**Kick-off: running humanoid robot**

Our racing customers enter road half marathons for humanoid robots, in the remote-controlled class. They need a two-legged robot of adult build that runs the course on its own feet while an operator jogging behind sets speed and heading by radio. We will build 100 a year. It is a premium product: running comes before price, but shop hours still count.

What it must do:

- Have 21 driven axes and run at up to 175 steps a minute.
- Stand between 1.5 and 1.85 m tall and pass an 850 mm doorway upright with its arms hanging.
- Weigh no more than 70 kg, so that two people can lift it.
- Hold 1.5 kg at each hand at arm's length, strapped on. The hands need not grip.
- Run at least 20 minutes on one battery pack at full draw. Packs may be changed during the race. One person with one hand tool must do it within 5 minutes.
- Work at 57.6 V nominal, to suit the chargers the teams own.
- Run outdoors at up to 35 °C, in light rain and road dust.
- Carry a stop button that the operator can reach from behind. It must take power from the joints without relying on software.
- Hang from the teams' gantry by two hooks whenever it is switched off.
- Let a technician reach fuses and boards at the trackside without taking the robot apart.

We are a precision machine shop with a small assembly crew. There is no money for injection moulds or casting dies at this volume, and the crew can't hand-fit joints one by one. Any joint's drive should be run and proven on the bench before it goes into a robot.

## Design

**What a stride asks of the joints**

I size the legs at the full 70 kg and take 2.5 times body weight on one foot: 70 × 9.81 × 2.5 = 1,717 N.

- Knee: bent 44° in stance, with a 360 mm thigh and a 390 mm shin, it stands 140 mm off the line from hip to ankle. 1,717 × 0.140 = 240 N m.
- Ankle: push-off acts about 120 mm ahead of the joint, so 206 N m.
- Hip yaw: a sole twisting on the road gives about 1,717 × 0.8 × 0.08 = 110 N m. The waist balances the same twist.
- Shoulder: 1.5 kg at 615 mm plus an arm of about 5 kg at 250 mm gives 21 N m, or 53 N m when jolted. The elbow needs far less.

Speed is set by the knee. At 175 steps a minute it folds from 36 to 112° and back in 0.343 s: 38 × 2π / 0.343 = about 700°/s.

**Two drives for 21 axes**

Each leg gets hip pitch, roll and yaw, a knee and two ankle axes. Each arm gets shoulder pitch and roll, arm yaw and an elbow. The waist turns. A drive tailored to every joint would save some weight in the arms, but it would mean many short runs and many spares. Two sizes give runs of 900 and 1,200 a year.

| | Large (9) | Small (12) |
|---|---|---|
| Joints | waist, hips, knees | ankles, arms |
| Motor peak × ratio × efficiency | 6.7 × 43 × 0.88 = 253 N m | 2.1 × 41 × 0.88 = 75.8, taken as 75 N m |
| Rated | 91 N m | 27 N m |
| Speed | 450°/s, knee 780°/s | 660°/s |

A single planetary stage of about 10:1 would give the large motor only 60 N m. A cycloidal set reaches 43:1 in one stage and leaves a hollow middle for wires. The knee motor has the same iron but fewer turns, which buys its speed.

Gear housing, crossed roller bearing, reducer and rotor form one cartridge, closed by its own screws. It can be run in on the bench and drawn out forward, while stator and board stay in place. There are no brakes, because the robot hangs when it is off. But a stop on the course drops 64 kg beside the operator. The driver boards must then short the motor windings without rail power or software, so that the legs fold slowly. The circuit that does this on a dead rail, and the current it has to bear, are still to be worked out. Even then the robot can topple, so at the hand-over we teach operators to press and step back.

**Hips back to back, for the coolant's sake**

The order is pitch, roll, yaw. With roll first, the pitch drives would ride on moving brackets and their coolant hoses would flex at hip and waist at every stride. Instead both pitch drives lie back to back in the pelvis, in water jackets sealed by O-rings, and the hoses cross only the waist. At its rated point a pitch drive gives 714 W and takes about 920 W, so the pair sheds some 410 W. The pump's 4 l/min warms by 1.5 K. The radiator and two fans sit on the back.

The price is width: the hip axes stand 326 mm apart. If a foot lands under the midline, hip roll needs 1,717 × 0.163 = 280 N m, more than the drive has. The controller therefore lands each foot at least 35 mm outside the midline: 16 mm would keep hip roll within its peak torque, but it takes about 35 mm to stay within the rated torque over a whole race.

**Knee drive in the knee, ankle drives in the calf**

A knee drive up in the thigh with a rod would lighten the shank. Over 135° of travel, though, a 45 mm crank keeps only cos 67.5° = 0.38 of its lever, and the rod would carry 253 / (0.045 × 0.38) = 14.8 kN. The drive therefore sits in the joint.

At the ankle the rod wins. One small drive on the axis gives 75 N m where 206 are needed, and a large one would hang over 1.7 kg at the foot. Two small drives in the shin work through 32 mm cranks and 8 mm rods on a heel shaft 45 mm behind the ankle. With the foot level they give 2 × 75 × 45 / 32 = 211 N m. That is only 2% over an estimated need, so push-off must be measured; if it asks more, the ankle needs stronger motors. Together they pitch the foot; against each other they roll it. At the cranks' ±57° limit the long rod carries up to 4.5 kN and the short one 4.7 kN (75 N m at levers of 16.6 and 15.9 mm). The long one buckles at about 5.2 kN, a margin of only 15%, which is too little. It must grow to 10 mm between its M8 ends, for 5.2 × (10/8)⁴ = 12.7 kN. That makes it 41 g heavier; its clearance, and how the ankle stays at rest under the added weight, have still to be worked out.

Hip roll, knee and elbow are forks, with a second bearing opposite the output. The idle cheek slides over that bearing, which centres it before its screws go in, so nothing is fitted by hand.

**Material and process without moulds**

- Leg and arm links: milled or turned aluminium, mostly 7075, with 6061 for the hip drum, arm sleeve and forearm bone. They need stiff walls and true bearing bores, and at 100 or 200 pieces a year a fixture pays where a die doesn't. The knee housing keeps straight 4 mm walls up into its flange; I estimate 236 MPa there at peak yaw torque, still to be tested.
- Cranks, ankle cross, pins and heel shaft: 42CrMo4, for small seats under reversing load.
- Torso frame: laser-cut aluminium plates, screwed edge to face, so most of the work after the laser is drilling and tapping in a jig.
- Torso shells: vacuum-formed ABS, which needs a cheap tool and 3° of draft at the seam.
- Small covers, head, hands and cable stays: sintered nylon, with 2 mm walls on most covers.

Motors, reducers, bearings, battery, computer, camera, radio, radiator, fans, pump, filter cloth and shoe soles are bought.

**Wires through the middle**

Supply and CAN pass from drive to drive, so each limb has one branch from the main board. In seven hollow joints the wires run straight on the axis between two grips. A 6.3 mm bundle in a 9.4 mm tube fills 45% and is free to twist. At hip pitch, knee and shoulder roll, loops run outside the axis; at hip roll the wires pass through the hollow rear journal.

The pack feeds the joints through two fuses and two 100 V MOSFETs. A board relay would have to break up to 70 A of direct current and would arc. The stop button feeds the MOSFETs' gate driver, so pressing it opens them without the processor.

**Building and opening it**

Drives come first, on the bench. Then follow pelvis, legs from hip to foot, torso frame, back shell with cooler and head, arms, and chest shell. The battery goes in last, so wiring is done dead. The pack slides in with its hatch and finds a plug that floats 1.5 mm each way. Six screws release the chest shell, behind which lie the main board and its fuses.

**Check against the brief**

- 21 axes: met.
- Radio: a receiver is wired to the main board; steering by it is to be tested.
- 175 steps a minute: missed near the end of a pack. At the nominal 57.6 V the knee is fast enough, 780 against 700°/s, but below 51.7 V the cadence must drop. The knee motor needs a faster winding, sized for the pack's lowest voltage, and a driver board that carries more current to match: its peak torque has only 5% to spare, 253 against 240 N m. How fast a winding and how much more current has to be worked out from the pack's voltage under load. The gait is to be tested.
- Height: met, about 1.67 m.
- Doorway: met, 738 mm over the arm covers.
- Mass up to 70 kg: the planning figure is 55 kg, but adding up the links and cables gives nearer 64. That leaves under a tenth, on an estimate, so it isn't shown until the first robot is weighed; if it is over, links must be lightened.
- 1.5 kg a hand: met by estimate, 21 against 27 N m rated.
- 20 minutes a pack: 15 Ah at the 35 A limit plus the logic lasts about 25 minutes. Met with a new pack, if the gait keeps within 35 A; once a pack has aged to 80% of its capacity, no margin is left, so teams must replace it before then.
- Pack change in 5 minutes: to be tested. The hatch has twelve screws; at 8 s each, out and in, that is 3.2 minutes.
- 57.6 V: met by pack and motors. I ask the buyer: do the teams' chargers suit a GX16 socket with a 5 A fuse?
- Heat, rain and dust: heat is to be tested; rain and dust are missed, because the torso is open below, round the waist drive. Drives have lip seals and gaskets, and a foam-sealed lid shuts the neck. The vent holes in both torso shells would let in water and dust, so water-repellent filter cloth is stuck behind them, at some cost in airflow. For the underside a screen has to be worked out that closes on both shells, lets the chest shell come off and passes the cables to the legs.
- Stop button: within reach on the back, 1.17 m up. Met by the circuit, to be proven on each robot, while both MOSFETs are sound. One that fails shorted keeps the rail live, so a second switch in series has to be worked out. The slow fall that should follow is missed so far. The MOSFETs don't isolate, so the pack must come out before work on the rail.
- Gantry: missed so far. The two M8 eye bolts are good for 140 kg each in straight pull, but each robot needs a spreader bar for the slings, still to be drawn, because the wig is wider than the 204 mm between the bolts.
- Trackside access: met for the main board and the fuses, with six screws; missed for the drives' own boards, which lie under the drives' covers. I ask the buyer: may these wait for the workshop?
- Bench-proven drives: met, as each is a closed unit with its own board and sockets.
- Cost: not costed; parts and shop hours must be added up before release.

Weak spots that remain:

- Heat in knees and ankles. With stance a third of the cycle, the knee averages 240 × √(1/6) = 98 N m rms at 70 kg, against 91 rated; the ankle 84 against 76. At 64 kg both come just about level, but the swing comes on top: reversing the knee's rotor ring alone takes up to 0.177 × 0.034² × 43² × 223 = 84 N m. Neither is water-cooled. Both need better cooling or motors with more rated torque, to be worked out. Then a run at 35 °C must show whether they last a race.
- The rear hip bearing. If the front bearing acts as a plain pivot, full pitch torque and landing together put about 3.0 kN on it. A 6805, as in the knee, has a static rating of only about 2.6 kN, so a 6905 sits on the same 25 mm journal, in a 10 mm back plate; it is good for about 4.3 kN. The crossed roller bearing should take part of the load; this must be tested.

**Next**

The model below doesn't yet have the soft stop, the second stop switch, the thicker long rod, the screen under the torso, the faster knee winding and its board, the remedy for hot knees and ankles, or the spreader bar. All seven items hold up its release.

1. Work out the circuit that shorts the windings and the second stop switch, then try the soft stop on slack slings.
2. Redraw the long rod, then load it and the rear hip bearing.
3. Work out the screen for the torso's underside, and draw the spreader bar.
4. Wind a trial knee motor and try it with its board, settle the remedy for knees and ankles and run them hot, and get the buyer's answers.

design.py (build123d, millimetres) builds the pieces and their assembly, and ends with product, the parts list, where each made piece names the folder of its shop programs. Its other words: bodies: what moves as one, the first standing still; joins: how the copies of a body hold; joints: a tree, each at 0 in the pose drawn; loops: pins that close a linkage; couples: gears, screws, belts and cables; order: each copy with the way it comes from, and how far; show: about six seconds of the product at work; yearly: how many are made in a year; spec: the ratings, loads, sizes and flows of such a product; drives: what moves each axis; tools: tool points with their payload; balances: it walks, flies, swims or balances; harnesses: wires and cables with their ends, holds and runs, cut to length. Part 1 of 5:

FILE: design.py
"""Running humanoid with 21 axes. In each link's frame X points to the robot's right, Y forward and Z up."""
import contextlib
import functools
import math
from collections import defaultdict
from dataclasses import dataclass, replace

from build123d import *


X, Y, Z = Vector(1, 0, 0), Vector(0, 1, 0), Vector(0, 0, 1)
SIDES = {"left": -1, "right": 1}
PITCH = {2.5: 0.45, 3: 0.5, 4: 0.7, 5: 0.8, 6: 1, 8: 1.25}  # ISO 261 coarse threads
CLEARANCE = {2.5: 2.7, 2.9: 3.4, 3: 3.4, 4: 4.5, 5: 5.5, 6: 6.6, 8: 9}  # ISO 273
COUNTERBORE = {2.9: 6.5, 3: 6.5, 4: 7.8, 5: 9.5, 6: 11}
HEAD_WAY = {4: 7.4, 6: 10.4}  # holes that a cap screw's head passes
CAP, BUTTON, SUNK, TAPPING = "ISO4762", "ISO7380", "ISO10642", "TAPPING"  # caps 12.9, the others 10.9; every metric thread is set with medium thread locker


@dataclass(frozen=True)
class Screws:
    """Like screws: where their heads bear, the way they point, and the thickness they pass before the thread."""
    kind: str
    d: float
    length: float
    grip: float
    way: Vector
    points: list

    @property
    def name(self):
        words = {CAP: "Cap screw M", BUTTON: "Button screw M", SUNK: "Countersunk screw M", TAPPING: "Tapping screw "}
        return f"{words[self.kind]}{self.d:g}x{self.length:g}"

    def moved(self, place):
        return replace(self, way=heading(place, self.way), points=[spot(place, p) for p in self.points])


@dataclass(frozen=True)
class Dowels:
    """Like dowels: where they leave the piece that holds them, the way they point, and how far they stand out."""
    length: float
    out: float
    way: Vector
    points: list

    @property
    def name(self):
        return f"Dowel {DOWEL_D}x{self.length:g}"

    moved = Screws.moved


def spot(place, point):
    return (place * Pos(Vector(point))).position


def heading(place, way):
    return spot(place, way) - place.position


def circle_of(count, across, z, first=0):
    return [Vector(across / 2, 0, z).rotate(Axis.Z, first + 360 * k / count) for k in range(count)]


def grid(xs, ys, zs):
    return [Vector(x, y, z) for x in xs for y in ys for z in zs]


def both(*sizes):
    return [s * size for size in sizes for s in (-1, 1)]


# ---- Skeleton
HIP_X, THIGH, SHIN = 163, 360, 390
SHOULDER_X, SHOULDER_Z, UPPER_ARM, FOREARM = 312, 462, 315, 220
HEADING, LEAN, SWAY = -25, 6, 1
PELVIS_Z = 833.7
WAIST_TURN = 19
STRIDE = {
    "hip pitch": (51, 4.5), "hip roll": (-8.5, -6.5), "hip yaw": (-2, -12), "knee": (53, 32), "ankle pitch": (21, -6), "ankle roll": (0, 2),
    "shoulder pitch": (-49, -17), "shoulder roll": (21, 21), "arm yaw": (12, 10), "elbow": (109, 124)}
RANGE = {
    "waist": (-70, 70), "hip pitch": (-45, 120), "hip roll": (-30, 45), "hip yaw": (-60, 60), "knee": (0, 135), "ankle pitch": (-26, 45), "ankle roll": (-30, 30),
    "shoulder pitch": (-60, 180), "shoulder roll": (-10, 95), "arm yaw": (-90, 90), "elbow": (0, 135)}

# ---- Fits and stock
SLIP, PRESS, BOND = 0.04, 0.02, 0.05  # on the diameter
JOURNAL, FLOAT, HEEL_PRESS = 0.01, 0.02, 0.05  # k5 in a bearing; G7 round a bearing that slides; the heel shaft
DOWEL_D, DOWEL_TIGHT, DOWEL_EASY = 4, 3.98, 4.02  # a dowel, and the reamed holes that hold and take it
DOWEL_SLOT = 6  # takes each dowel of a set but the first
LEAD = 0.5  # lead-in chamfer
WALL = 2  # covers
LAND = 1.2  # what stays of that wall where a slanting cut would leave a feather edge on its inside
SEAM_LINE = (1.5, 0.6)  # a groove: width, depth
SHEET, PLATE, SIDE, DECK, PCB = 1.9, 3.42, 6.35, 7.94, 1.6
BEARINGS = {6707: (35, 44, 5), 6803: (17, 26, 5), 6805: (25, 37, 7), 6905: (25, 42, 9), "GE12": (12, 22, 7)}  # ISO 15, ISO 12240-1
PLAIN_BALL, PLAIN_OVERHANG = 18, 1.5  # the GE12's inner ring

# ---- Drives: z = 0 is the mounting face, the output points to +z, the sockets to +y
LIP, SEAL_WIDTH, WEB, SHIELD, COVER_HEIGHT, COVER_FLOOR = 2, 4, 3, 5, 10.5, 1.5
NIP = 0.2  # the seats are so much shorter than the output bearing, so that the screws clamp both its rings
TUBE_D, TUBE_BORE, TUBE_OUT, SHAFT_BORE = 11, 9.4, 0.5, 12
SHIELD_SPIGOT, COVER_PILOT = 4, 3  # how far the shield reaches into the housing and into the cover
SHIELD_WEB, GEAR_LAND = 4, 6  # the shield's plate; the length of bore that centres the ring gear
BUSH_BORE, BUSH_LENGTH, BUSH_FLANGE = 8, 7.5, (1.4, 0.4)  # the flange: how much wider than its hole, thickness; the cover comes off over it
LINER_HOLE = 11  # takes a nylon liner of the tube's own bore, where the thick bundles leave a link
SPOUT_D, SPOUTS = 14, {"waist": 8.5, "hip yaw": 28, "arm yaw": 35}  # on these covers a spout holds the wires on the axis
TUBE_BEARING = (11.05, 13, 15, 8.4)  # bore, seat, outside, length
INPUT_D, INPUT_CIRCLE, INPUT_THREAD, INPUT_GRIP = 25, 19, 6.5, 2.5  # the eccentric shaft's end, the circle and depth of its threads, and how far it enters the hub
HUB_BORE, HUB_SHOULDER = 32, 37.5
SPIGOT_HEIGHT = 1.5
# Both angle sensors lie under the board. The rotor's ring has the motor's 28 poles, so its field dies away within a few millimetres:
# each sensor sees over 30 mT of its own magnet, and little of the other's.
ROTOR_MAGNET, OUTPUT_MAGNET = (34, 41, 1.5, 5), (TUBE_D, 16, 0.6, 3.6)  # bore, outside, from and to under the board
ROTOR_SENSOR_R, OUTPUT_SENSOR_R, POLES = 22, 10.5, 28
HUB_END, PARTS_ROOM = 3.2, 2.5  # under the board
DOWEL_OUT = 3
ROTOR_BEARING, BOARD_HOLE = 6707, 13
COVER_SCREWS_FROM, COVER_BLEND = 30, 2.5
COVER_SEAT, COVER_SKIN = 4.9, 0.8  # the width of the flutes for the screws' heads, and the least wall behind them
PHASE_PIN_D, SENSOR_PIN_D, PIN_PLAY, PIN_SLOT = 1.6, 0.6, 0.3, 6
SOCKET_PINS_Y, SOCKET_PEG = 8.92, (2.15, 4.6, 3)  # Micro-Fit+, one row: pins behind the mouth; pegs in from the end pins, behind the mouth, diameter
SOCKET_ROOM = 10.5  # the cover's notch, behind the mouth
GASKET, GASKET_SQUEEZE = 3, 0.5  # thickness; what board and cover each press it in
# The reducers are cycloidal: two discs on a hollow eccentric shaft roll in a ring with one pin more than they have lobes.
# Large: 44 pins of 3 on a circle of 76, eccentricity 0.65, discs 5 wide. Small: 42 pins of 2 on 52, eccentricity 0.45, discs 3.5 wide.
EFFICIENCY = 0.88
# Gear housing, output bearing, reducer, rotor and tube are one cartridge, closed by screws of its own. With the housing's radial screws out it draws
# forward, and both encoder magnets pass the shield's bore; stator and board stay where they are. The tube presses out backward with its magnet.


@dataclass(frozen=True)
class Drive:
    name: str
    d: float  # rim and cover
    plate: float  # thickness of the link that carries it
    pilot: float
    spigot: float
    seal: tuple  # bore, outside
    bearing: tuple  # crossed roller: bore, outside, width, rollers' circle
    gear: tuple  # ring gear: outside, width, boss of the shaft's rear bearing
    carrier: tuple  # its boss in the output bearing, its plate
    motor: tuple  # outside, stack, length over the windings, air gap, rotor bore, bare rim
    count: int  # screws in each circle
    fixed: tuple  # thread, circle, length
    moving: tuple  # thread, circle
    dowels: tuple  # through the output flange: count, circle
    torque: tuple  # motor, N m: rated, peak
    rpm: int
    ratio: int
    pins: int  # of each Micro-Fit socket
    mouth: float  # of the sockets, from the axis
    cover: tuple  # the step that the cover's screws lie in, their length
    rim: float  # of the housing, which takes those screws

    face = property(lambda s: s.plate + 1)
    gear_z = property(lambda s: -LIP - s.bearing[2])
    boss_z = property(lambda s: s.gear_z + s.carrier[0])
    web_z = property(lambda s: s.stack_z + 1.5)
    winding_z = property(lambda s: s.gear_z - s.gear[1] - 1)
    stack_z = property(lambda s: s.winding_z - (s.motor[2] - s.motor[1]) / 2)
    shield_z = property(lambda s: s.winding_z - s.motor[2] - 1)
    end_z = property(lambda s: s.shield_z + 1)
    board_z = property(lambda s: s.shield_z - SHIELD)
    race_z = property(lambda s: s.board_z + ROTOR_MAGNET[3] + 0.5)
    skirt_z = property(lambda s: s.stack_z - 0.6 * s.motor[1])
    rear_z = property(lambda s: s.board_z - COVER_HEIGHT)
    room = property(lambda s: s.d + 0.4)
    body = property(lambda s: s.motor[0] + 4)
    cup_bore = property(lambda s: min(s.motor[0], s.cover_circle - COVER_SEAT - 2 * COVER_SKIN))
    cup = property(lambda s: s.cup_bore + 2 * WALL)
    cover_circle = property(lambda s: s.d - 5)
    nose = property(lambda s: s.fixed[1] + s.fixed[0] + 4)
    collar = property(lambda s: s.nose + 4)
    neck = property(lambda s: s.nose - 1)
    flange_relief = property(lambda s: s.moving[1] - s.moving[0] - 4)
    board_d = property(lambda s: s.motor[0] - 2)
    socket_x = property(lambda s: 1.5 * s.pins + 3)
    notch = property(lambda s: 4 * s.socket_x + 2)
    output_dowels = property(lambda s: Dowels(24, DOWEL_OUT, Z, circle_of(*s.dowels, s.face, 270)))
    ring_dowel = property(lambda s: Dowels(16, 5 + NIP, -Z, circle_of(1, s.fixed[1], s.gear_z + NIP, 270)))
    first = property(lambda s: 270 + 180 / s.count)
    pin_r = property(lambda s: s.motor[3] / 2 + 4)
    motor_pins = property(lambda s: [(Vector(0, -s.pin_r, 0).rotate(Axis.Z, math.degrees(arc / s.pin_r)), d) for arc, d in
                                     ((-5, PHASE_PIN_D), (0, PHASE_PIN_D), (5, PHASE_PIN_D), (-9, SENSOR_PIN_D), (9, SENSOR_PIN_D))])
    fixed_screws = property(lambda s: Screws(CAP, s.fixed[0], s.fixed[2], s.plate - s.fixed[0] - s.gear_z, -Z, circle_of(s.count, s.fixed[1], s.plate - s.fixed[0], s.first)))
    cover_screws = property(lambda s: Screws(CAP, 2.5, s.cover[1], s.end_z - s.rear_z - s.cover[0], Z, circle_of(3, s.cover_circle, s.rear_z + s.cover[0], COVER_SCREWS_FROM)))
    board_screws = property(lambda s: Screws(CAP, 2.5, 6, PCB, Z, [Vector(s.board_d / 2 - 3.5, 0, s.board_z - PCB).rotate(Axis.Z, a) for a in (20, 160)]))
    hub_screws = property(lambda s: Screws(CAP, 3, 8, WEB, Z, circle_of(4, INPUT_CIRCLE, s.web_z - INPUT_GRIP - WEB, 45)))  # at 3.5 kN each the faces hold 16 N m
    ring_screws = property(lambda s: Screws(SUNK, 3, 20, -s.gear_z, -Z, circle_of(s.count // 2, s.fixed[1], 0, s.first + 180 / s.count)))
    flange_screws = property(lambda s: Screws(SUNK, 3, 20, s.face - s.boss_z, -Z, circle_of(s.count // 2, s.dowels[1], s.face, s.first + 180 / s.count)))
    radial_screws = property(lambda s: [Screws(SUNK, 3, 8, (s.collar - s.neck) / 2, -way, [way * s.collar / 2 + Z * (s.gear_z - LIP) / 2]) for way in circle_of(s.count, 2, 0, s.first + 90 / s.count)])

    def moving_screws(self, under_head):
        grip = self.face + under_head - self.boss_z
        length = 5 * math.ceil((grip + 1.1 * self.moving[0]) / 5)
        return Screws(CAP, self.moving[0], length, grip, -Z, circle_of(self.count, self.moving[1], self.face + under_head, self.first))


LARGE = Drive("Large", d=112, plate=8, pilot=72, spigot=20, seal=(58, 66), bearing=(50, 80, 13, 64.3), gear=(97, 16, 40), carrier=(9, 3.5), motor=(100, 15, 27, 75, 62, 2.5),
              count=8, fixed=(5, 89, 25), moving=(6, 38), dowels=(2, 42), torque=(2.4, 6.7), rpm=3200, ratio=43, pins=8, mouth=34, cover=(9.5, 12), rim=5.5)
SMALL = Drive("Small", d=80, plate=6, pilot=48, spigot=14, seal=(37, 44), bearing=(30, 55, 10, 42.1), gear=(68, 11, 36), carrier=(5, 2.5), motor=(70, 10, 20, 51, 40, 2),
              count=6, fixed=(4, 62, 20), moving=(4, 21), dowels=(3, 24), torque=(0.75, 2.1), rpm=4500, ratio=41, pins=6, mouth=23, cover=(9.5, 12), rim=5.5)
KNEE_MOTOR = replace(LARGE, name="Knee", rpm=5600)  # wound with fewer turns: at 175 steps a minute the knee folds at up to 700 degrees a second

# ---- Pelvis
HIP_PITCH_X, WAIST_Z = 85, 108  # mounting faces
JACKET, JACKET_X, JACKET_CHAMFER, JACKET_D = 60, (33, 61), 20, 113  # half the height and the ends of its square band
WATER_X, WATER_D, JACKET_BORE = (41, 58), 110, LARGE.body + 0.2
JACKET_NECK = (67, 109)  # beyond the O-rings: where it starts, diameter
O_RING_X, O_RING_CORD, O_RING_GROOVE = (37, 63), 2, (107.1, 2.6)
PORT_X, PORT_Z, PORT_THREAD, PORT_PITCH, PORT_DEPTH, PORT_BORE = 47, 36, 13.16, 1.337, 8, 7.5  # G1/4, ISO 228
FITTING_RISE, FITTING_REACH = 13, 18  # hose fitting
COLUMN_D, COLUMN_BORE, COLUMN_PLATE, COLUMN_TOP, COLUMN_WINDOW = 72, 62, (122, 120, 6), 8, 20
COLUMN_SCREWS = Screws(CAP, 6, 16, COLUMN_PLATE[2], -Z, grid(both(40, 54), both(52), [JACKET + COLUMN_PLATE[2]]))
COLUMN_DOWELS = Dowels(12, 5, Z, grid([PORT_X], both(43), [JACKET]))  # of each jacket
KEEL = (122, 76)
KEEL_SCREWS = Screws(BUTTON, 5, 10, PLATE, Z, grid(both(40, 54), both(31.5), [-JACKET - PLATE]))
APRON_R, APRON = 77, [(90, 16), (90, -20), (76, -46)]  # pelvis cover: radius about the hips; half width and height of its edge, which clears the thighs
APRON_SCREWS = Screws(BUTTON, 3, 8, WALL, -Y, grid(both(PORT_X), [JACKET + WALL], [-33]))
STAY_X, STAY_WIDTH, STAY_Z = 17, 12, (2, 68)
STAY_SCREWS = Screws(BUTTON, 3, 10, PLATE, Y, grid(both(STAY_X), [-JACKET], [JACKET + COLUMN_PLATE[2] / 2]))
STAY_APRON_SCREWS = Screws(BUTTON, 3, 6, WALL, Y, grid(both(STAY_X), [-JACKET - WALL], [9]))
WAIST_CUP_D, WAIST_FLANGE = 110, (120, 13)

# ---- Hip and thigh, about the hip's centre
HIP_ROLL_Y, HIP_YAW_Z = 52, -197  # mounting faces
DRUM_D, DRUM_Y, DRUM_FLOOR, DRUM_LAP = 130, (-60, 56), 3, 10
DRUM_SEAMS = (-28, -4, *range(2, 42, 4))  # two seams, and the grooves between its cooling ribs
SADDLE, NOSE_ROOM = (56, 12.5), LARGE.body + 1  # width, thickness
SADDLE_BLEND, SADDLE_FLARE = 12, 8  # the radii in which its face and its edges run into the ring
DRUM_NOTCH = SADDLE[0] + 2 * SADDLE_FLARE + 9
DRUM_SCREWS = [Screws(BUTTON, 4, 8, WALL, -way, [way * DRUM_D / 2 + Y * (DRUM_Y[1] - DRUM_LAP / 2)]) for way in (X.rotate(Axis.Y, 45 * k) for k in range(-3, 4))]
DRUM_INLET_Y, DRUM_INLET_ANGLE, DRUM_INLET_D = -40, 55, 12
FORK_Y, STRAP, BACK_PLATE, FORK_HEAD, FORK_WIDTH, FORK_END = 61, 11, 10, 60, 70, -160
HIP_BEARING, FORK_BEARING, FORK_CABLE_BORE = 6905, 6805, 16  # the hip's carries the landing; the other is the knee's
STRAP_FIELD, STRAP_RIB, STRAP_BRACE = (51, -29, -113), 3, (-96.5, 20)  # its pockets: width, top, bottom; the ribs; height and lean of the braces' foot
FORK_SCREWS = Screws(CAP, 6, 16, 5, -Y, grid(both(26), [FORK_Y + 5], [-124, -148]))
FORK_DOWELS = Dowels(12, 5, Y, grid(both(26), [FORK_Y], [-136]))
BARREL_D, BARREL_TOP, BARREL_POCKET = 140, -112, (134, 68)  # pocket: diameter, width of the pads between
BARREL_NOTCH = (84, -130)  # width, floor; on the inner side, where the barrel passes under the pelvis
FINS = (6, -132, 8, 4.15, 1.2)  # count, first, pitch, width, depth
BARREL_SEAM = -188
DRAIN_D, DRAINS = 4.2, circle_of(8, 2, 0)  # holes round barrel and knee collar, level with their floors
HIP_CAP = (130, 118, -98)  # base, crown, crown's y
CABLE_COVER = (100, 78, -84, -194)  # width at the thigh, width at the back, back, lower end
COVER_ARCH, COVER_VENTS = (36, 16, 12), (-74, (-112, -180))  # the arch in its lower edge: foot, crown, height; holes in its flanks: y, heights
HIP_CAP_SCREWS = Screws(BUTTON, 3, 10, 3, Y, grid(both(27), [-FORK_Y - BACK_PLATE - 3], [-98]) + grid([0], [-FORK_Y - BACK_PLATE - 3], [-152]))

# ---- Knee and shin, about the knee's centre
KNEE_X, KNEE_D, KNEE_FLANGE = 28, 118, 8
KNEE_HALF = KNEE_X + LARGE.plate
KNEE_TOP = THIGH + HIP_YAW_Z - LARGE.face
KNEE_NECK = ((27, 50), (27, 117), (40, 130))  # half depth, height
KNEE_WALL, KNEE_BLEND = 4, 20
KNEE_RIM, KNEE_STEP = (5, 0.6, 25), 3.5  # the drum's inner rim: width, depth, where it runs out; the step round the screws in its outer face
KNEE_FLARE = (120, 30, 131)  # the walls run straight up into the flange: where the pocket starts to widen, its half depth, where it has it
COLLAR_Z, COLLAR_CHAMFER, SHIELD_END, SHIELD_WIDTH = 128, (-47, 151), 62, (124, 92)
SHIELD_NOTCH = (42, 10)
COLLAR_SCREWS = [Screws(BUTTON, 3, 10, 3, -X * s, [Vector(s * (KNEE_HALF + 3), y, KNEE_TOP - KNEE_FLANGE / 2) for y in both(28)]) for s in (-1, 1)]
KNEE_PAD = (44, 25, 2, 100)  # width, height, thickness, height of its middle
KNEE_PAD_SCREWS = Screws(BUTTON, 3, 5, KNEE_PAD[2], Y, grid(both(14), [-KNEE_NECK[0][0] - KNEE_PAD[2]], [93]))
CALF_Y, CALF_Z, CALF_X = -4, (-125, -230), (20, -28)  # the ankle drives, upper and lower
SHIN_SIDE = [(34, 0), (36, -66, 40), (47, -100, 50), (46, -150, 90), (42, -245, 90), (27, -320, 90), (20, -SHIN), (-20, -SHIN), (-25, -335, 90), (-33, -282, 40), (-51, -248, 45), (-48, -185, 90), (-55, -140, 60), (-53, -105, 30), (-35, -77, 20), (-34, 0)]
SHIN_BACK = [(47, 40), (47, -62), (36, -100, 30), (35, -140), (28, -230, 90), (24, -345, 90), (24, -415), (-24, -415), (-24, -345, 60), (-34, -268), (-34, -190), (-36, -140), (-36, 40)]
CHEEK_D, CHEEK, INNER_CHEEK = 68, 10, (-48.5, -58.5)
CHEEK_FOOT, CHEEK_BORE = (48, -75), 8.7  # width, bottom; depth of the bearing's bore
KNEE_ROOM, KNEE_BEVEL = KNEE_D + 6, [(-8, -52), (-41, -83), (-60, -40)]  # the bevel lets the knee fold
CHEEK_SCREWS = Screws(CAP, 5, 25, 16, X, grid([-KNEE_HALF - 16], [-17, 0, 17], [-68]))
SHIN_WALL, SHIN_CORNER, SHIN_RIBS_X = 3, 8.5, 11
CRANK_ROOM, CALF_ROOM, CALF_WINDOW = 94, 101, (-165, -190)
SHIN_SLOTS = [(0, -291, 56), (1, -309, 50), (0, -326, 40)]  # y, z, length
SHIN_SLOT, SHIN_SLOT_ANGLE = 13, -22
ANKLE_GAP, ANKLE_ROOF, ANKLE_HALF, ANKLE_BEARING = 32, 44, 24, "GE12"
PIN_HALF = ANKLE_HALF + PLAIN_OVERHANG
CRANK, CRANK_THICK, CRANK_HUB, CRANK_SWING = 32, 8, 36, 57
CRANK_FLOOR, CRANK_POCKET, BALL_SEAT = 4, 31, 1.5  # under and round the screws' heads; depth of the seat for the ball's neck
HEEL_Y, HEEL_X, HEEL_SHAFT_D = -45, 42, 14
RODS = (272, 167)  # between the balls
ROD_D, BALL_D, BALL_WIDTH, BALL_NECK, EYE_D, EYE_WIDTH, SHANK_D, SHANK, ROD_GRIP = 8, 22, 22, 12, 28, 8, 12, 36, 12

# ---- Foot, about the ankle's centre
CROSS_D, CROSS_FLATS, CROSS_SHAFT = 28, 22, 15.5
HEEL_POST, TOE_POST, POST_WIDTH = (-26, -57), (58, 74), 30
HEEL_WINDOW = (-24.5, 22, 19, 5.5)  # z, width, height, corner
FOOT_Z, FOOT_PLATE, FOOT_RIB, FOOT_WING = -52, 4, (4, 13), 18  # rib: width, height
FOOT_WINDOWS = [(14, 70), (110, 56)]  # y, length
FOOT_PLAN = [(28, -72, 24), (30, 20, 80), (42, 95, 80), (32, 156, 30), (-32, 156, 30), (-42, 95, 80), (-30, 20, 80), (-28, -72, 24)]
POST_SCREWS = Screws(SUNK, 5, 12, FOOT_PLATE, Z, grid(both(8), [-50, -34, 66], [FOOT_Z]))
SOLE = [(-102, 16, -64, -40), (-96, 32, -75, -35), (-78, 46, -82, -33), (-40, 51, -82, -34), (15, 45, -72, -39), (60, 53, -80, -42), (100, 58, -80, -43), (140, 52, -74, -43), (162, 37, -66, -42), (171, 16, -57, -43)]  # y, half width, bottom, top
TREAD = (7, 58, 13, 4, 3)  # count, first, pitch, width, depth
ARCH_WINDOW = (24, 46, 24, 7)  # y, length, width, depth

# ---- Torso, about the middle between the hips
TORSO = [  # z, half width, back, front, half width of the flat back and of the flat front
    (124, 136, -105, 100, 96, 50), (145, 145, -105, 100, 108, 52), (196, 154, -105, 100, 118, 56), (270, 171, -105, 100, 120, 62), (320, 190, -105, 100, 118, 66),
    (379, 207, -105, 113, 112, 74), (399, 214, -122, 118, 116, 80), (460, 223, -122, 118, 118, 82), (515, 221, -122, 112, 116, 78), (540, 204, -122, 100, 108, 70),
    (558, 178, -116, 86, 92, 60), (572, 146, -104, 72, 74, 46), (584, 116, -90, 60, 58, 34), (606, 88, -70, 46, 42, 24)]
TORSO_FULLNESS, TORSO_DRAFT = 0.72, 3  # draft at the seam
SEAM = 0.3  # each shell's edge, from the middle
BACK_Y, HUMP_Y, CHEST_Y = TORSO[0][2], TORSO[7][2], TORSO[0][3]
SPINE_Y = BACK_Y + WALL + PLATE  # the back plate's inner face
FRAME_X, DECK_Z = 116, (134, 304, 552)
SIDE_PLATE = [(-68, 131), (48, 131), (60, 220), (60, SHOULDER_Z), (44, 563), (-68, 563), (-80, SHOULDER_Z), (-80, 220)]
FRAME_BAR = 13
DECK_SIDE = (-68, 44)
FRAME_SCREWS = Screws(BUTTON, 4, 14, SIDE, -X, grid([FRAME_X + SIDE], [-56, -12, 32], [z + DECK / 2 for z in DECK_Z]))
SPINE_SCREWS = Screws(SUNK, 4, 10, PLATE, Y, grid(both(56), [BACK_Y + WALL], [z + DECK / 2 for z in DECK_Z]))
WAIST_SCREWS = Screws(CAP, 4, 16, DECK, -Z, circle_of(12, 112.5, DECK_Z[0] + DECK, 15))
CHEST_SCREWS = Screws(BUTTON, 4, 10, WALL, -Y, grid(both(34), [CHEST_Y], [z + DECK / 2 for z in DECK_Z[:2]]))
BATTERY, BATTERY_Z = (200, 160, 84), 250
BATTERY_SOCKET = Vector(-74, BACK_Y + BATTERY[1], BATTERY_Z)
XT90, XT90_PINS, XT90_FLANGE = (21, 10, 10), (5.5, 4.5, 7), (46, 3, 18)  # shroud; pins: from the middle, diameter, round the sockets; flange of the panel plug
PLUG_FLOAT, PLUG_LEAD, PLUG_MOUNT = 1.5, 2, (7, 10, 1)  # the plug's play each way; the pack's lead-in; rubber bush: outside, flanges, their thickness
GUIDE_X, GUIDE_Y, GUIDE_WALL, GUIDE_PLAY = 48, (28, BATTERY_SOCKET.Y + 0.5 + XT90_FLANGE[1] + PLUG_MOUNT[2]), 5, 0.4
GUIDE_SCREWS = Screws(TAPPING, 2.9, 16, SIDE, -X, grid([FRAME_X + SIDE], [52.5], [BATTERY_Z + z for z in both(28)]))
PLUG_SCREWS = Screws(BUTTON, 3, 10, GUIDE_WALL + 2 * PLUG_MOUNT[2], -Y, grid([BATTERY_SOCKET.X + x for x in both(18)], [GUIDE_Y[1] + GUIDE_WALL + PLUG_MOUNT[2]], [BATTERY_Z]))
TRAY_Y, TRAY_LIP, TRAY_WINDOW = (-80, 24), 22, (80, 68, 14)
TRAY_Z = BATTERY_Z - BATTERY[2] / 2
TRAY_SCREWS = Screws(BUTTON, 3, 6, SHEET, X, grid([FRAME_X - SHEET], [-70, 14], [TRAY_Z + 12]))
HATCH = (240, 110)
HATCH_SCREWS = Screws(BUTTON, 3, 8, SHEET + WALL, Y, grid(both(40, 106), [BACK_Y - SHEET], [BATTERY_Z + z for z in both(49.5)]) + grid(both(114), [BACK_Y - SHEET], [BATTERY_Z + z for z in both(27)]))
HANDLE, HANDLE_BAR, HANDLE_ARM = (182, 33, 8), 7, 26  # a bail that lies flat: length, reach, thickness. Folded out it leaves 23 for the fingers
HANDLE_PIVOT = Vector(0, BACK_Y - SHEET - HANDLE[2] / 2, BATTERY_Z + 41)
HANDLE_BASE, HANDLE_LUG = (128, 13, 3), 12  # length, width, thickness; length of the lug at each end
HANDLE_WASHER, HANDLE_BORE = (4.1, 7.5, 0, 1.2), 4.1  # rubber, squeezed between lug and arm
HANDLE_PINS = [Dowels(24, 16, X * s, [HANDLE_PIVOT + X * s * HANDLE_BASE[0] / 2]) for s in (-1, 1)]
HANDLE_SCREWS = Screws(SUNK, 4, 12, HANDLE_BASE[2] + SHEET, Y, grid(both(44), [BACK_Y - SHEET - HANDLE_BASE[2]], [BATTERY_Z + z for z in both(37.5)]))
PANEL, PANEL_Z = (158, 58), 346
PANEL_SCREWS = Screws(BUTTON, 3, 6, SHEET, Y, grid(both(73), [BACK_Y + WALL - SHEET], [PANEL_Z + z for z in both(23)]))
STOP_AT, START_AT, CHARGE_AT, NETWORK_AT, DISPLAY_AT = (-20, 335), (19, 335), (56, 344), (-56, 342), (0, 361)
PANEL_HOLE, NETWORK_HOLE, DISPLAY_HOLE, DISPLAY_EARS = 16, (17, 21), (50, 13), (76, 5)
DISPLAY_SCREWS = Screws(BUTTON, 3, 6, SHEET, Y, grid(both(34), [BACK_Y + WALL - SHEET], [DISPLAY_AT[1]]))
RECEIVER, RECEIVER_Z, BEZEL = (64, 12, 20), 540, 5
RECEIVER_WINDOW = (RECEIVER_Z + 4, RECEIVER[0] + 4, RECEIVER[2] + 4, 4)  # z, width, height, corner
PANEL_WINDOW, PANEL_RIM = (PANEL_Z, PANEL[0] + 2, PANEL[1] + 2, 9), 3
VENTS = (-108, 490, 8, 3.2)  # x, z, pitch, diameter
ARMPIT_VENTS = [(22, 329), (38, 329), (30, 341)]  # y, z
VENT_CLOTH, ARMPIT_CLOTH = (44, 0.4), ((14, 46), (319, 351))  # filter cloth behind the vents: diameter, thickness; y, z
SHOULDER_SEAM = (198, 199)  # a step round each shoulder: its floor, and where it runs out
BIB, BIB_AT = (186, 68), (-8, 160)
PATCH, PATCH_AT, PATCH_WAY = (58, 60), (130, -80, 535), (4, -7, 10)
SHELL_SCREWS = Screws(TAPPING, 2.9, 13, 4, Y, grid(both(176), [-4], [520]))
FLANK = [(-52, 128, 8), (58, 128, 8), (48, 316, 14), (-52, 316, 14)]
SHOULDER_PITCH_X, SHOULDER_TUBE_D, SHOULDER_FLANGE, SHOULDER_CIRCLE = 242, 84, (106, 8), 95
SHOULDER_NOTCH = SHOULDER_TUBE_D + 2
SHOULDER_SCREWS = Screws(CAP, 5, 14, SIDE, X, [Vector(FRAME_X, p.X, SHOULDER_Z + p.Y) for p in circle_of(6, SHOULDER_CIRCLE, 0)])
SHOULDER_DOWELS = Dowels(12, 5, -X, grid([FRAME_X + SIDE], [0], [SHOULDER_Z + z for z in both(SHOULDER_CIRCLE / 2)]))
SHOULDER_RING, SHOULDER_LOBE = 120, (64, 72)  # lobe: diameter, drop
POST_X, POST_D, POST_TOP = 102, 26, 598
POST_NOTCH, POST_NOTCH_Y, POST_NOTCH_Z = (270, 72, 24), -14, 566  # it ends below the top of the neck seal, so rain runs off over the shoulders
POST_SCREWS_TOP = Screws(CAP, 8, 20, DECK, Z, grid(both(POST_X), [8], [DECK_Z[2]]))
BAR_D, BAR_Z, BAR_TILT, BAR_BEND, BAR_PLAN = 14, 585, 18, 30, [(0, 0), (0, 52), (42, 94)]  # plan: inward, backward
NECK_X, NECK_D, NECK_TOP = 48, 16, 668
NECK_SCREWS = Screws(CAP, 6, 20, DECK, Z, grid(both(NECK_X), [8], [DECK_Z[2]]))
LID_STANDOFF, LID_SHEET, NECK_SEAL, SEAL_SQUEEZE = 10, 0.61, 6, 1  # the lid that shuts the torso's top, and the foam on it
LID_Z = DECK_Z[2] + DECK + LID_STANDOFF + LID_SHEET
LID_SCREWS = Screws(BUTTON, 3, 6, LID_SHEET, -Z, grid(both(78), [8], [LID_Z]) + grid(both(28), [-80], [LID_Z]))
CAMERA_LEAD, CAMERA_LEAD_D, PLUG_WAY, LID_GROMMET = Vector(0, 18, LID_Z), 3.5, 16, 20  # the hole that its plug passes, and the split grommet that shuts it

CLIP_BORE, CLIP_WALL, CLIP_WIDTH, CLIP_REACH = 7, 1, 9, 9  # nylon P-clip; reach: from the bundle to the screw
LEG_CLIP = Vector(88, SPINE_Y + CLIP_BORE / 2 + CLIP_WALL, 168)
KNEE_CLIP = Vector(INNER_CHEEK[1] - CLIP_BORE / 2 - CLIP_WALL, 0, -44)
KNEE_CLIP_PLACE = Plane(KNEE_CLIP, Y, -X).location
LEG_CLIP_PLACES = {side: Plane((s * LEG_CLIP.X, LEG_CLIP.Y, LEG_CLIP.Z), -X * s, Y).location for side, s in SIDES.items()}
BUNDLE = {"Large": 6.3, "Small": 3.9}  # what passes through a drive
WAIST_STAY, WAIST_STAY_WIDTH, WAIST_TIE_Z = [(0, -JACKET), (24, -JACKET), (24, -46), (5, -24), (5, -6), (0, -6)], 8, -14  # on the keel: ahead of the wires, upward
WAIST_STAY_SCREWS = Screws(TAPPING, 2.9, 13, PLATE, Z, grid([0], [9, 21], [-JACKET - PLATE]))
HANGER_BAR, HANGER_FOOT, HANGER_TIES = 7, (40, 3), {"bar": (48, SHOULDER_Z + 26), "tie": (28, SHOULDER_Z)}  # under the top deck, between the shoulders
HANGER_SCREWS = Screws(BUTTON, 3, 10, HANGER_FOOT[1], Z, grid(both(14), [-0.5], [DECK_Z[2] - HANGER_FOOT[1]]))
COOLER_BUNDLE = 4.5
TIE_MOUNT, TIE_POST = (10, 8, 4.2), 14  # a post is a taller mount, on a drive's cover
TIE_POSTS = {"shoulder pitch": ((-20, 4), (0, -1)), "shoulder roll": ((-12, 6), (-1, -1))}  # foot, and the way the bundle runs on
CABLE_STAY, CABLE_STAY_X = [(4, 0), (16, 0), (16, 6), (38, 18), (42, 18), (42, 28), (34, 28), (4, 3)], (15, 19)  # on the arm yaw drive's cover: outward, upward
TIE_MOUNTS = {  # foot, the way the bundle runs, the way it stands
    "waist": (Vector(0, CHEST_Y - WALL - FRAME_BAR, DECK_Z[1] + DECK / 2), -Z, -Y), "battery": (Vector(-28, CHEST_Y - WALL - FRAME_BAR, DECK_Z[1] + DECK / 2), Z, -Y),
    "charger": (Vector(28, SPINE_Y + 7, DECK_Z[1] + DECK), -X, Z)}

# ---- Cooling
RADIATOR, RADIATOR_AT = (220, 28, 104), (25, 473)
TANK_SEAM = (99, 6, 1.5)  # the crimped rim of each end tank: from the middle, width, height
FAN, FAN_DEPTH, FAN_HOLES = 80, 25, 71.5
FAN_X = [RADIATOR_AT[0] + x for x in both(FAN / 2)]
FAN_Y = HUMP_Y - 6 - RADIATOR[1]
CAGE_Y, CAGE_BAR, CAGE_THICK, CAGE_END = FAN_Y - FAN_DEPTH, 12, 6, 220
CAGE_X = (FAN_X[0] - FAN_HOLES / 2, FAN_X[1] + FAN_HOLES / 2)
FAN_SCREWS = Screws(BUTTON, 3, 35, CAGE_THICK + FAN_DEPTH, Y, grid([x + dx for x in FAN_X for dx in both(FAN_HOLES / 2)], [CAGE_Y - CAGE_THICK], [RADIATOR_AT[1] + z for z in both(FAN_HOLES / 2)]))
CAGE_SCREWS = Screws(BUTTON, 4, 14, CAGE_THICK + WALL, Y, grid(CAGE_X, [HUMP_Y - CAGE_THICK], [RADIATOR_AT[1] + z for z in both(63)]))
TIE_MOUNTS["pump"] = (Vector(CAGE_X[1] + CAGE_BAR, FAN_Y - FAN_DEPTH / 2, RADIATOR_AT[1] - RADIATOR[2] / 2 - 0.5 - CAGE_THICK), X, -Z)
PUMP, PUMP_AT = (60, 50, 76), (174, 463)
PUMP_SCREWS = Screws(BUTTON, 3, 12, CAGE_THICK, Y, grid([PUMP_AT[0] + x for x in both(20)], [CAGE_Y - CAGE_THICK], [RADIATOR_AT[1] + z for z in both(16)]))
HOSE_D, PUSH_IN = 12, 14
HOSE_SADDLES = {"Upper": ((191, -86, 378), (178, -85, 316), 150), "Lower": ((152, -82, 192), (143, -80, 138), 112)}  # the hose's way in and out, inner edge

# ---- Head, about the top of the neck
HEAD = [(0, 70, -70, 84), (30, 73, -74, 86), (70, 72, -73, 85), (105, 56, -56, 68), (124, 30, -28, 40)]  # z, half width, back, front
HEAD_FLOOR, HEAD_WASHER = 5, 1.6
HEAD_SCREWS = Screws(BUTTON, 6, 16, HEAD_FLOOR + HEAD_WASHER, -Z, grid(both(NECK_X), [0], [HEAD_FLOOR + HEAD_WASHER]))
CHIN = (104, 104, 9, 44)  # width, height, bar, y
BAND = (2, 52)
WIG = (120, 104, 70)  # radius, height above its widest ring, height of that ring
CAMERA, CAMERA_Y = (60, 24, 22), 62
CAMERA_SOCKET = Vector(0, CAMERA_Y - CAMERA[1] / 2, -CAMERA[2] / 2)
CAMERA_SCREWS = Screws(BUTTON, 3, 8, HEAD_FLOOR, -Z, grid(both(20), [CAMERA_Y - 4], [HEAD_FLOOR]))

# ---- Upper arm, about the shoulder's centre
SHOULDER_ROLL_Y, ARM_YAW_Z = 36, -160  # mounting faces
SHOULDER_NECK = 42
BONE, BONE_WIDTH, BONE_SINK = 8, 46, 2
BONE_Y = SHOULDER_ROLL_Y + SMALL.face
SLEEVE_D, SLEEVE_BAND, SLEEVE_Z = 84, 100, (-98, -124)
BONE_SCREWS = Screws(BUTTON, 4, 12, BONE - BONE_SINK, -Y, grid(both(18), [BONE_Y + BONE - BONE_SINK], [-104, -117]))
ARM = [(-166, 46.5, 46.5, 0.56), (-145, 51, 53, 0.62), (-120, 55, 58, 0.66), (-88, 57, 58, 0.66), (-45, 54, 57, 0.68), (0, 57, 57, 0.72), (22, 52.5, 55, 0.72), (40, 40.5, 49, 0.72), (51, 25, 42, 0.72), (56, 10, 33, 0.72)]  # z, half width, half depth, fullness
ARM_SLOT, ARM_SLOT_Z, PAD_FROM = (-25, 43), -36, 33
ARM_FRONT_SCREWS = Screws(BUTTON, 3, 8, 2.5, -Y, grid([0], [BONE_Y + BONE + 2.5], [-42, -84]))
ARM_SEAM_SCREWS = Screws(TAPPING, 2.9, 13, 5, -Y, grid(both(47), [5], [-80]))
HUB_MARK = (34, 0.8)  # the sunk disc on the roll axis: diameter, depth

# ---- Elbow and forearm, about the elbow's centre
ELBOW_X, ELBOW_D, ELBOW_INNER, ELBOW_NECK, ELBOW_WALL, ELBOW_FLANGE = 26, 86, -22, 21, 3, 9
ELBOW_TOP = UPPER_ARM + ARM_YAW_Z - SMALL.face
NECK_CLIPS = {  # on the yaw axes, over knee and elbow: the clip's bore; the foot, length and M3 stud of its standoff
    "hip yaw": (6, Vector(KNEE_HALF - KNEE_WALL, CLIP_REACH, 82), 28, KNEE_WALL), "arm yaw": (3.5, Vector(ELBOW_X - 1, CLIP_REACH, 68), 22, ELBOW_WALL)}
ELBOW_WINDOWS, ELBOW_WINDOW = [(-20, 13), (14, 13), (30, 7.5)], 15  # z and height; width
CUFF = [(54, 31, 24, 0.95), (96, 37, 37, 0.7), (ELBOW_TOP, 45.5, 45.5, 0.56)]  # z, half width, half depth, fullness
CUFF_CHAMFER = ((25, 96), (46, 134))
CUFF_SLOTS = (22, 71, 6, 18)  # in its back: x, z, width, height
CUFF_SCREWS = [Screws(BUTTON, 3, 8, 3, -Y * s, [Vector(14, s * (ELBOW_NECK + 3), ELBOW_TOP - 4.5)]) for s in (-1, 1)]
ELBOW_CHEEK_D, ELBOW_CHEEK, ELBOW_CAP, ELBOW_BEARING = 74, 9, (54, 1.5), 6803
CAP_SHEET, CHEEK_BEVEL = 0.91, 3
CAP_SCREWS = Screws(BUTTON, 3, 5, CAP_SHEET, -Z, grid(both(21), [0], [CAP_SHEET]))
TAIL, TAIL_X, TAIL_BEND, TAIL_Z = (26, 5), 27, 38.5, (-50, -108)
TAIL_SCREWS = Screws(BUTTON, 5, 12, TAIL[1], -X, grid([TAIL_X + TAIL[1]], [0], [-68, -100]))
TAIL_DOWELS = Dowels(12, 4, X, grid([TAIL_X], [0], [-77, -91]))
ULNA, ULNA_Z = (22, 12.7), (-61, -252)
FOREARM_ROWS = [(-FOREARM, 27, -28, 28, 0.56), (-160, 32, -33, 33, 0.58), (-95, 40, -41, 39, 0.66), (-50, 43, -47, 38, 0.78), (-4, 43, -51, 38, 0.8)]  # z, half width, back, front, fullness
FOREARM_SCOOP = [(-60, -6), (-30, -14), (14, -44), (24, -66), (45, -84)]
WRIST_SEAM = -205
FOREARM_SCREWS = Screws(BUTTON, 3, 10, 3, Y, grid([0], [-ULNA[1] / 2 - 3], [-76]))
WRIST_SCREWS = Screws(CAP, 4, 16, 6, Y, grid([0], [-ULNA[1] / 2 - 6], [-230, -244]))
PALM = [(-100, 11, -41, 40, 0.75), (-80, 16, -45, 43, 0.72), (-45, 21, -44, 42, 0.66), (-18, 25, -33, 34, 0.58), (0, 27, -28, 28, 0.56)]  # from the wrist
FINGERS = [(29, 48), (10, 55), (-10, 52), (-29, 42)]  # y, length
FINGER_R, FINGER_CURL = 10.5, 28
THUMB = [(-118, -15, 67, 4), (-110, -14, 66, 10), (-80, -10, 59, 12), (-50, -6, 42, 16), (-22, -2, 16, 14)]  # z, x, y, radius

# ---- Where the drives of the right side sit: size, carrying link, driven link, mounting face, way of the output, way of the sockets
SEATS = {
    "waist": (LARGE, "torso", "pelvis", (0, 0, WAIST_Z), -Z, Y),
    "hip pitch": (LARGE, "pelvis", "hip", (HIP_PITCH_X, 0, 0), X, Z),
    "hip roll": (LARGE, "hip", "thigh", (0, HIP_ROLL_Y, 0), Y, X),
    "hip yaw": (LARGE, "thigh", "lower thigh", (0, 0, HIP_YAW_Z), -Z, X),
    "knee": (LARGE, "lower thigh", "shin", (KNEE_X, 0, 0), X, Z),
    "upper ankle drive": (SMALL, "shin", "upper crank", (CALF_X[0], CALF_Y, CALF_Z[0]), X, Y),
    "lower ankle drive": (SMALL, "shin", "lower crank", (CALF_X[1], CALF_Y, CALF_Z[1]), -X, Z),
    "shoulder pitch": (SMALL, "torso", "shoulder", (SHOULDER_PITCH_X, 0, SHOULDER_Z), X, -Z),
    "shoulder roll": (SMALL, "shoulder", "upper arm", (0, SHOULDER_ROLL_Y, 0), Y, X),
    "arm yaw": (SMALL, "upper arm", "lower arm", (0, 0, ARM_YAW_Z), -Z, -Y),
    "elbow": (SMALL, "lower arm", "forearm", (ELBOW_X, 0, 0), X, Z)}


def seat(joint, side=1):
    """A drive's place in the link that carries it. Both elbows are built alike."""
    origin, out, sockets = (Vector(v) for v in SEATS[joint][3:])
    if joint != "elbow":
        origin, out, sockets = (Vector(side * v.X, v.Y, v.Z) for v in (origin, out, sockets))
    return Plane(origin, sockets.cross(out), out).location


# ---------------------------------------------------------------- features
FOOTED = (Align.CENTER, Align.CENTER, Align.MIN)
CUT = Mode.SUBTRACT


def at_x(x):
    """Sketch plane with Y across and Z up; it extrudes to the right."""
    return Plane.YZ.offset(x)


def at_y(y):
    """Sketch plane with X across and Z up; it extrudes backward."""
    return Plane.XZ.offset(-y)


def at_z(z):
    return Plane.XY.offset(z)


def outline(plane, corners):
    """A polygon; a third number rounds that corner."""
    with BuildSketch(plane) as sketch:
        Polygon(*[c[:2] for c in corners], align=None)
        for u, v, radius in (c for c in corners if len(c) > 2):
            fillet(sketch.vertices().sort_by_distance((u, v, 0))[0], radius)
    return sketch.sketch

def pockets(plane, within, corner, *kept):
    """What is left of a flat shape beside those that are kept, with its corners rounded."""
    with BuildSketch() as sharp:
        add(within)
        for shape in kept:
            add(shape, mode=CUT)
    with BuildSketch(plane) as sketch:
        for face in sharp.faces():
            add(Face(face.outer_wire().offset_2d(-corner).offset_2d(corner)))
    return sketch.sketch


def disc(d, u=0, v=0):
    return Pos(u, v) * Face(Wire.make_circle(d / 2))


def strip(us, vs):
    return outline(Plane.XY, [(us[0], vs[0]), (us[1], vs[0]), (us[1], vs[1]), (us[0], vs[1])])


def inset(shape, by):
    return Face(shape.face().outer_wire().offset_2d(-by, kind=Kind.INTERSECTION))


def symmetric(corners):
    return [*corners, *((-c[0], *c[1:]) for c in reversed(corners))]


def broken(profile):
    """The (radius, z) corners of a turned profile given as (diameter, z); a third number chamfers that corner."""
    corners, points = [Vector(c[0] / 2, c[1]) for c in profile], []
    for k, corner in enumerate(corners):
        beside = (corners[k - 1], corners[(k + 1) % len(corners)])
        points += [corner + (p - corner).normalized() * profile[k][2] for p in beside] if len(profile[k]) > 2 else [corner]
    return [(p.X, p.Y) for p in points]


def half_section(profile):
    return outline(Plane.XZ, broken(profile))


def ring_profile(bore, d, z0, z1):
    return [(bore, z0), (d, z0), (d, z1), (bore, z1)]


def rods(points, way, d, length, mode=Mode.ADD):
    with Locations(*[Plane(p, z_dir=way) for p in points]):
        Cylinder(d / 2, length, align=FOOTED, mode=mode)


def holes(points, way, d, depth):
    rods(points, way, d, depth, CUT)


def block(xs, ys, zs, mode=Mode.ADD):
    with Locations(Vector(*(sum(span) / 2 for span in (xs, ys, zs)))):
        Box(*(abs(b - a) for a, b in (xs, ys, zs)), mode=mode)


def clearance_holes(screws, sunk=0):
    """Holes that screws pass, with counterbores that reach so far back from the heads' seats."""
    holes([p - screws.way * 0.5 for p in screws.points], screws.way, CLEARANCE[screws.d], screws.grip + 1)
    if sunk:
        holes(screws.points, -screws.way, COUNTERBORE[screws.d], sunk)
    if screws.kind == SUNK:
        with Locations(*[Plane(p, z_dir=screws.way) for p in screws.points]):
            Cone(1.12 * screws.d, 0, 1.12 * screws.d, align=FOOTED, mode=CUT)


def tapped_holes(screws, through=0):
    """Threads for screws: through a wall of that thickness, or blind with the tap drill running on."""
    mouths, pitch = [p + screws.way * screws.grip for p in screws.points], PITCH[screws.d]
    depth = through or math.ceil(screws.length - screws.grip + 1.5 * pitch)
    holes(mouths, screws.way, screws.d, depth)
    if not through:
        holes(mouths, screws.way, round(screws.d - pitch + 0.001, 2 if screws.d < 3 else 1), depth + 2 * pitch)


def dowel_seats(dowels, through=0):
    """The holes that hold dowels."""
    depth = through or dowels.length - dowels.out + 1
    holes(dowels.points, -dowels.way, DOWEL_TIGHT, depth)
    if not through:
        with Locations(*[Plane(p - dowels.way * depth, z_dir=-dowels.way) for p in dowels.points]):  # the drill's point
            Cone(DOWEL_D / 2 - 0.1, 0, 0.3 * (DOWEL_D - 0.2), align=FOOTED, mode=CUT)


def dowel_holes(dowels, through=0):
    """The holes that take them."""
    holes(dowels.points, dowels.way, DOWEL_EASY, through or dowels.out + 0.5)


def dowel_slot(dowels):
    """Round each dowel but the first, pointing at the middle of them all."""
    middle = sum(dowels.points, Vector()) / len(dowels.points)
    with BuildSketch(*[Plane(p, p - middle, dowels.way) for p in dowels.points[1:]]) as slot:
        SlotOverall(DOWEL_SLOT, DOWEL_EASY)
    return slot.sketch


def hole_and_slot(dowels, through=0):
    """They take a set of dowels, whatever the error of its pitch."""
    dowel_holes(replace(dowels, points=dowels.points[:1]), through)
    extrude(dowel_slot(dowels), through or dowels.out + 0.5, dowels.way, mode=CUT)


def drive_seat(drive, place):
    """Pilot bore and sunk screws in the plate that carries a drive."""
    holes([place.position], heading(place, Z), drive.pilot, drive.plate)
    clearance_holes(replace(drive.fixed_screws, grip=drive.plate - drive.fixed[0]).moved(place), drive.fixed[0])


def output_seat(drive, place, thickness, under_head, bore=TUBE_BORE):
    """Spigot recess, cable bore, dowel holes and screws in the link on a drive's output."""
    face, out = spot(place, Z * drive.face), heading(place, Z)
    holes([face], out, drive.spigot, SPIGOT_HEIGHT + 0.5)
    holes([face], out, bore, thickness)
    hole_and_slot(drive.output_dowels.moved(place))
    clearance_holes(replace(drive.moving_screws(under_head), grip=under_head).moved(place), thickness - under_head)


def bearing_seat(number, mouth, way, wall, sunk=0):
    """A bearing's bore, with a shoulder for its outer ring."""
    _, d, width = BEARINGS[number]
    holes([mouth], way, d - PRESS, width + sunk)
    holes([mouth], way, d - 3, wall)


def sliding_seat(number, mouth, way, wall):
    """A plain bore, in which a fork's second bearing finds its place along the axis."""
    holes([mouth], way, BEARINGS[number][1] + FLOAT, wall)


# ---------------------------------------------------------------- sculpted bodies
def section(z, x0, x1, y0, y1, fullness, flat0, flat1, mid, draft=0):
    """A closed curve at height z. Fullness 0.55 is an ellipse, 1 nearly a rectangle; back and front may have a flat of that half width."""
    x, half, edges = (x0 + x1) / 2, (x1 - x0) / 2, []
    for s, y, flat in ((1, y1, flat1), (-1, y0, flat0)):
        crown = [(x + s * flat, y, z), (x - s * flat, y, z)] if flat else [(x, y, z)]
        rise, run = Y * 3 * fullness * (y - mid), X * -3 * s * fullness * (half - flat)
        points = [Vector(p) for p in ((x + s * half, mid, z), *crown, (x - s * half, mid, z))]
        edges.append(Edge.make_spline(points, [rise.rotate(Axis.Z, draft), *[run] * len(crown), -rise.rotate(Axis.Z, -draft)], parameters=list(range(len(points))), scale=False))
    return Wire(edges)


def even(rows, step):
    """Rows at even steps, on curves that pass through the given ones and never overshoot them."""
    steps = [math.hypot(b[0] - a[0], max(abs(v - u) for u, v in zip(a[1:5], b[1:5]))) for a, b in zip(rows, rows[1:])]
    rates = [[(v - u) / h for u, v in zip(a, b)] for a, b, h in zip(rows, rows[1:], steps)]
    slopes = [rates[0], *([2 * p * q / (p + q) if p * q > 0 else 0 for p, q in zip(a, b)] for a, b in zip(rates, rates[1:])), rates[-1]]
    out, count = [], max(round(sum(steps) / step), 8)
    for i in range(count + 1):
        s, k = i * sum(steps) / count, 0
        while k < len(steps) - 1 and s > steps[k]:
            s, k = s - steps[k], k + 1
        t, h = s / steps[k], steps[k]
        out.append([(1 + 2 * t) * (1 - t) ** 2 * a + t * (1 - t) ** 2 * h * p + t * t * (3 - 2 * t) * b + t * t * (t - 1) * h * q for a, b, p, q in zip(rows[k], rows[k + 1], slopes[k], slopes[k + 1])])
    return out


def sculpted(rows, wall=0, step=12, plane=Plane.XY):
    """A smooth solid through rows (z, x0, x1, y0, y1, fullness, flat back, flat front, widest y, draft), or the room that lies a wall inside it."""
    rows = even([r if len(r) > 6 else (*r, 0, 0, (r[3] + r[4]) / 2) for r in rows], step)
    sections = []
    for k, row in enumerate(rows):
        a, b = rows[max(k - 1, 0)], rows[min(k + 1, len(rows) - 1)]
        sides = [row[i] + wall * math.hypot(1, (b[i] - a[i]) / (b[0] - a[0])) * (1 if i % 2 else -1) for i in range(1, 5)]
        past = 0.05 * wall * ((k == len(rows) - 1) - (k == 0))
        sections.append(plane * section(row[0] + past, *sides, *row[5:]))
    return Solid.make_loft(sections)


@functools.cache
def torso_body(wall=0):
    return sculpted([(z, -w, w, back, front, TORSO_FULLNESS, a, b, 0, TORSO_DRAFT) for z, w, back, front, a, b in TORSO], wall, 8)


@functools.cache
def arm_body(wall=0):
    return sculpted([(z, -w, w, -d, d, full) for z, w, d, full in (ARM[:-1] if wall > 0 else ARM)], wall)


@functools.cache
def forearm_body(wall=0):
    return sculpted([(z, -w, w, back, front, full) for z, w, back, front, full in FOREARM_ROWS], wall)


@functools.cache
def head_body(wall=0):
    return sculpted([(z, -w, w, back, front, 0.58) for z, w, back, front in HEAD], wall)


def other_hand(piece):
    with BuildPart() as twin:
        add(piece.mirror(Plane.YZ))
    return twin.part


# ---------------------------------------------------------------- standard parts
def make_ring(bore, d, z0, z1):
    with BuildPart() as ring:
        revolve(half_section(ring_profile(bore, d, z0, z1)), Axis.Z)
    return ring.part


def make_screw(kind, d, length):
    key = {2.5: 2, 2.9: 2, 3: 2.5, 4: 3, 5: 4, 6: 5, 8: 6}[d] if kind in (CAP, TAPPING) else {3: 2, 4: 2.5, 5: 3, 6: 4}[d]
    if kind == CAP:
        across = {2.5: 4.5, 3: 5.5, 4: 7, 5: 8.5, 6: 10, 8: 13}[d]
        head = [(d, 0), (across, 0), (across, d)]
    elif kind == SUNK:
        head = [(d, -0.62 * d), (2.24 * d, 0)]
    else:
        across, height = (5.5, 2.4) if kind == TAPPING else (min(1.9 * d, 10.5), 0.55 * d)
        head = [(d, 0), (across, 0), (across, 0.3 * height), (1.05 * d, height)]
    with BuildPart() as screw:
        revolve(half_section([(0, -length), (d, -length), *head, (0, head[-1][1])]), Axis.Z)
        with BuildSketch(at_z(head[-1][1])):
            RegularPolygon(key / 2, 6, major_radius=False)
        extrude(amount=-0.45 * d, mode=CUT)
    return screw.part


def make_nut(d, flats, height):
    with BuildPart() as nut:
        with BuildSketch():
            RegularPolygon(flats / 2, 6, major_radius=False)
            Circle(d / 2, mode=CUT)
        extrude(amount=height)
    return nut.part


def make_bearing_ring(number, outer):
    bore, d, width = BEARINGS[number]
    track, back, ball = bore + 0.32 * (d - bore) + 0.2 * outer, d if outer else bore, 0.25 * width
    with BuildPart() as ring:
        revolve(half_section([(back, 0), (track, 0), (track, width / 2 - ball), (track + 2 * ball, width / 2), (track, width / 2 + ball), (track, width), (back, width)]), Axis.Z)
    return ring.part


def make_plain_bearing_ring(outer):
    bore, d, width = BEARINGS[ANKLE_BEARING]
    with BuildPart() as ring:
        revolve(half_section(ring_profile(bore, d, 0, width) if outer else ring_profile(bore, d, -PLAIN_OVERHANG, width + PLAIN_OVERHANG)), Axis.Z)
        with Locations(Z * width / 2):
            Sphere(PLAIN_BALL / 2 + 0.03 * outer, mode=CUT if outer else Mode.INTERSECT)
    return ring.part


def make_cable_bush(bore, hole=TUBE_BORE):
    """Its flange stands on z = 0."""
    d, flange, thickness = hole - BOND, hole + BUSH_FLANGE[0], BUSH_FLANGE[1]
    with BuildPart() as bush:
        revolve(half_section([(bore, -BUSH_LENGTH), (d, -BUSH_LENGTH), (d, 0), (flange, 0), (flange, thickness), (bore, thickness, 0.4)]), Axis.Z)
    return bush.part


def make_dowel(length):
    with BuildPart() as dowel:
        revolve(half_section([(0, 0), (DOWEL_D, 0, 0.4), (DOWEL_D, length, 0.4), (0, length)]), Axis.Z)
    return dowel.part


# ---------------------------------------------------------------- drives
def gear_housing_profile(drive):
    pilot, top, throat, relief = drive.pilot - SLIP, drive.plate - 1, drive.seal[1] - 3, drive.bearing[3] + 3.7
    neck, end = drive.neck - SLIP / 2, drive.gear_z + NIP
    return [(neck, end, LEAD), (neck, -LIP), (drive.collar, -LIP), (drive.collar, 0, LEAD), (pilot, 0), (pilot, top, LEAD), (drive.seal[1], top, LEAD), (drive.seal[1], top - SEAL_WIDTH),
            (throat, top - SEAL_WIDTH), (throat, 1 - LIP), (relief, 1 - LIP), (relief, -LIP), (drive.bearing[1], -LIP), (drive.bearing[1], end, 0.3)]


def make_gear_housing(drive):
    """Holds output bearing and seal, and is the drive's mounting face."""
    with BuildPart() as housing:
        revolve(half_section(gear_housing_profile(drive)), Axis.Z)
        for screws in (drive.fixed_screws, drive.ring_screws):
            clearance_holes(screws)
        for screws in drive.radial_screws:
            tapped_holes(screws, (drive.collar - drive.bearing[1]) / 2)
        dowel_seats(drive.ring_dowel, -drive.gear_z)
    return housing.part


def housing_profile(drive):
    """One bore centres gear housing and ring gear, the other stator and shield. The cone outside leads into the jacket's O-rings."""
    stator, relief, rim, land = drive.motor[0] + BOND, drive.motor[0] - 1, drive.end_z + drive.rim, drive.gear_z - GEAR_LAND
    return [(drive.d, drive.end_z), (drive.d, rim, 2 * LEAD), (drive.body, rim), (drive.body, drive.gear_z - 3), (drive.collar, drive.gear_z), (drive.collar, -LIP), (drive.neck, -LIP, LEAD),
            (drive.neck, drive.gear_z), (drive.gear[0], drive.gear_z - 1), (drive.gear[0], land), (relief, land - 1), (relief, drive.stack_z), (stator, drive.stack_z), (stator, drive.end_z, 0.3)]


def make_drive_housing(drive):
    with BuildPart() as housing:
        revolve(half_section(housing_profile(drive)), Axis.Z)
        for screws in drive.radial_screws:
            clearance_holes(screws)
        tapped_holes(drive.cover_screws)
        holes(drive.cover_screws.points, Z, 2.05, drive.cover_screws.length + 3)  # the tap drill runs out along the wall
    return housing.part


def flange_profile(drive):
    spigot, top, journal = drive.spigot - SLIP, drive.face + SPIGOT_HEIGHT, drive.bearing[0] + JOURNAL
    return [(journal, drive.boss_z + NIP, LEAD), (journal, -LIP), (drive.seal[0], -LIP, LEAD), (drive.seal[0], drive.face, LEAD), (spigot, drive.face),
            (spigot, top, 0.3), (TUBE_D, top), (TUBE_D, 0), (drive.flange_relief, 0), (drive.flange_relief, drive.boss_z + NIP)]


def make_output_flange(drive):
    with BuildPart() as flange:
        revolve(half_section(flange_profile(drive)), Axis.Z)
        for screws in (drive.moving_screws(0), drive.flange_screws):
            clearance_holes(screws)
        dowel_seats(drive.output_dowels)
    return flange.part


def tube_profile(drive):
    rear, top, seat_d = drive.rear_z - TUBE_OUT, drive.face + SPIGOT_HEIGHT, TUBE_D + 2 * PRESS
    return [(TUBE_BORE, rear), (TUBE_D - BOND, rear, 0.2), (TUBE_D - BOND, -1), (seat_d, 0), (seat_d, top), (TUBE_BORE, top)]


def make_cable_tube(drive):
    """Guards the cable from the rotor, and brings the output's angle back to the board."""
    with BuildPart() as tube:
        revolve(half_section(tube_profile(drive)), Axis.Z)
    return tube.part


def tube_bearing_profile():
    bore, seat_d, d, length = TUBE_BEARING
    return [(bore, 0), (seat_d + 4 * PRESS, 0, 0.3), (seat_d + 4 * PRESS, COVER_FLOOR), (d, COVER_FLOOR), (d, length), (bore, length)]
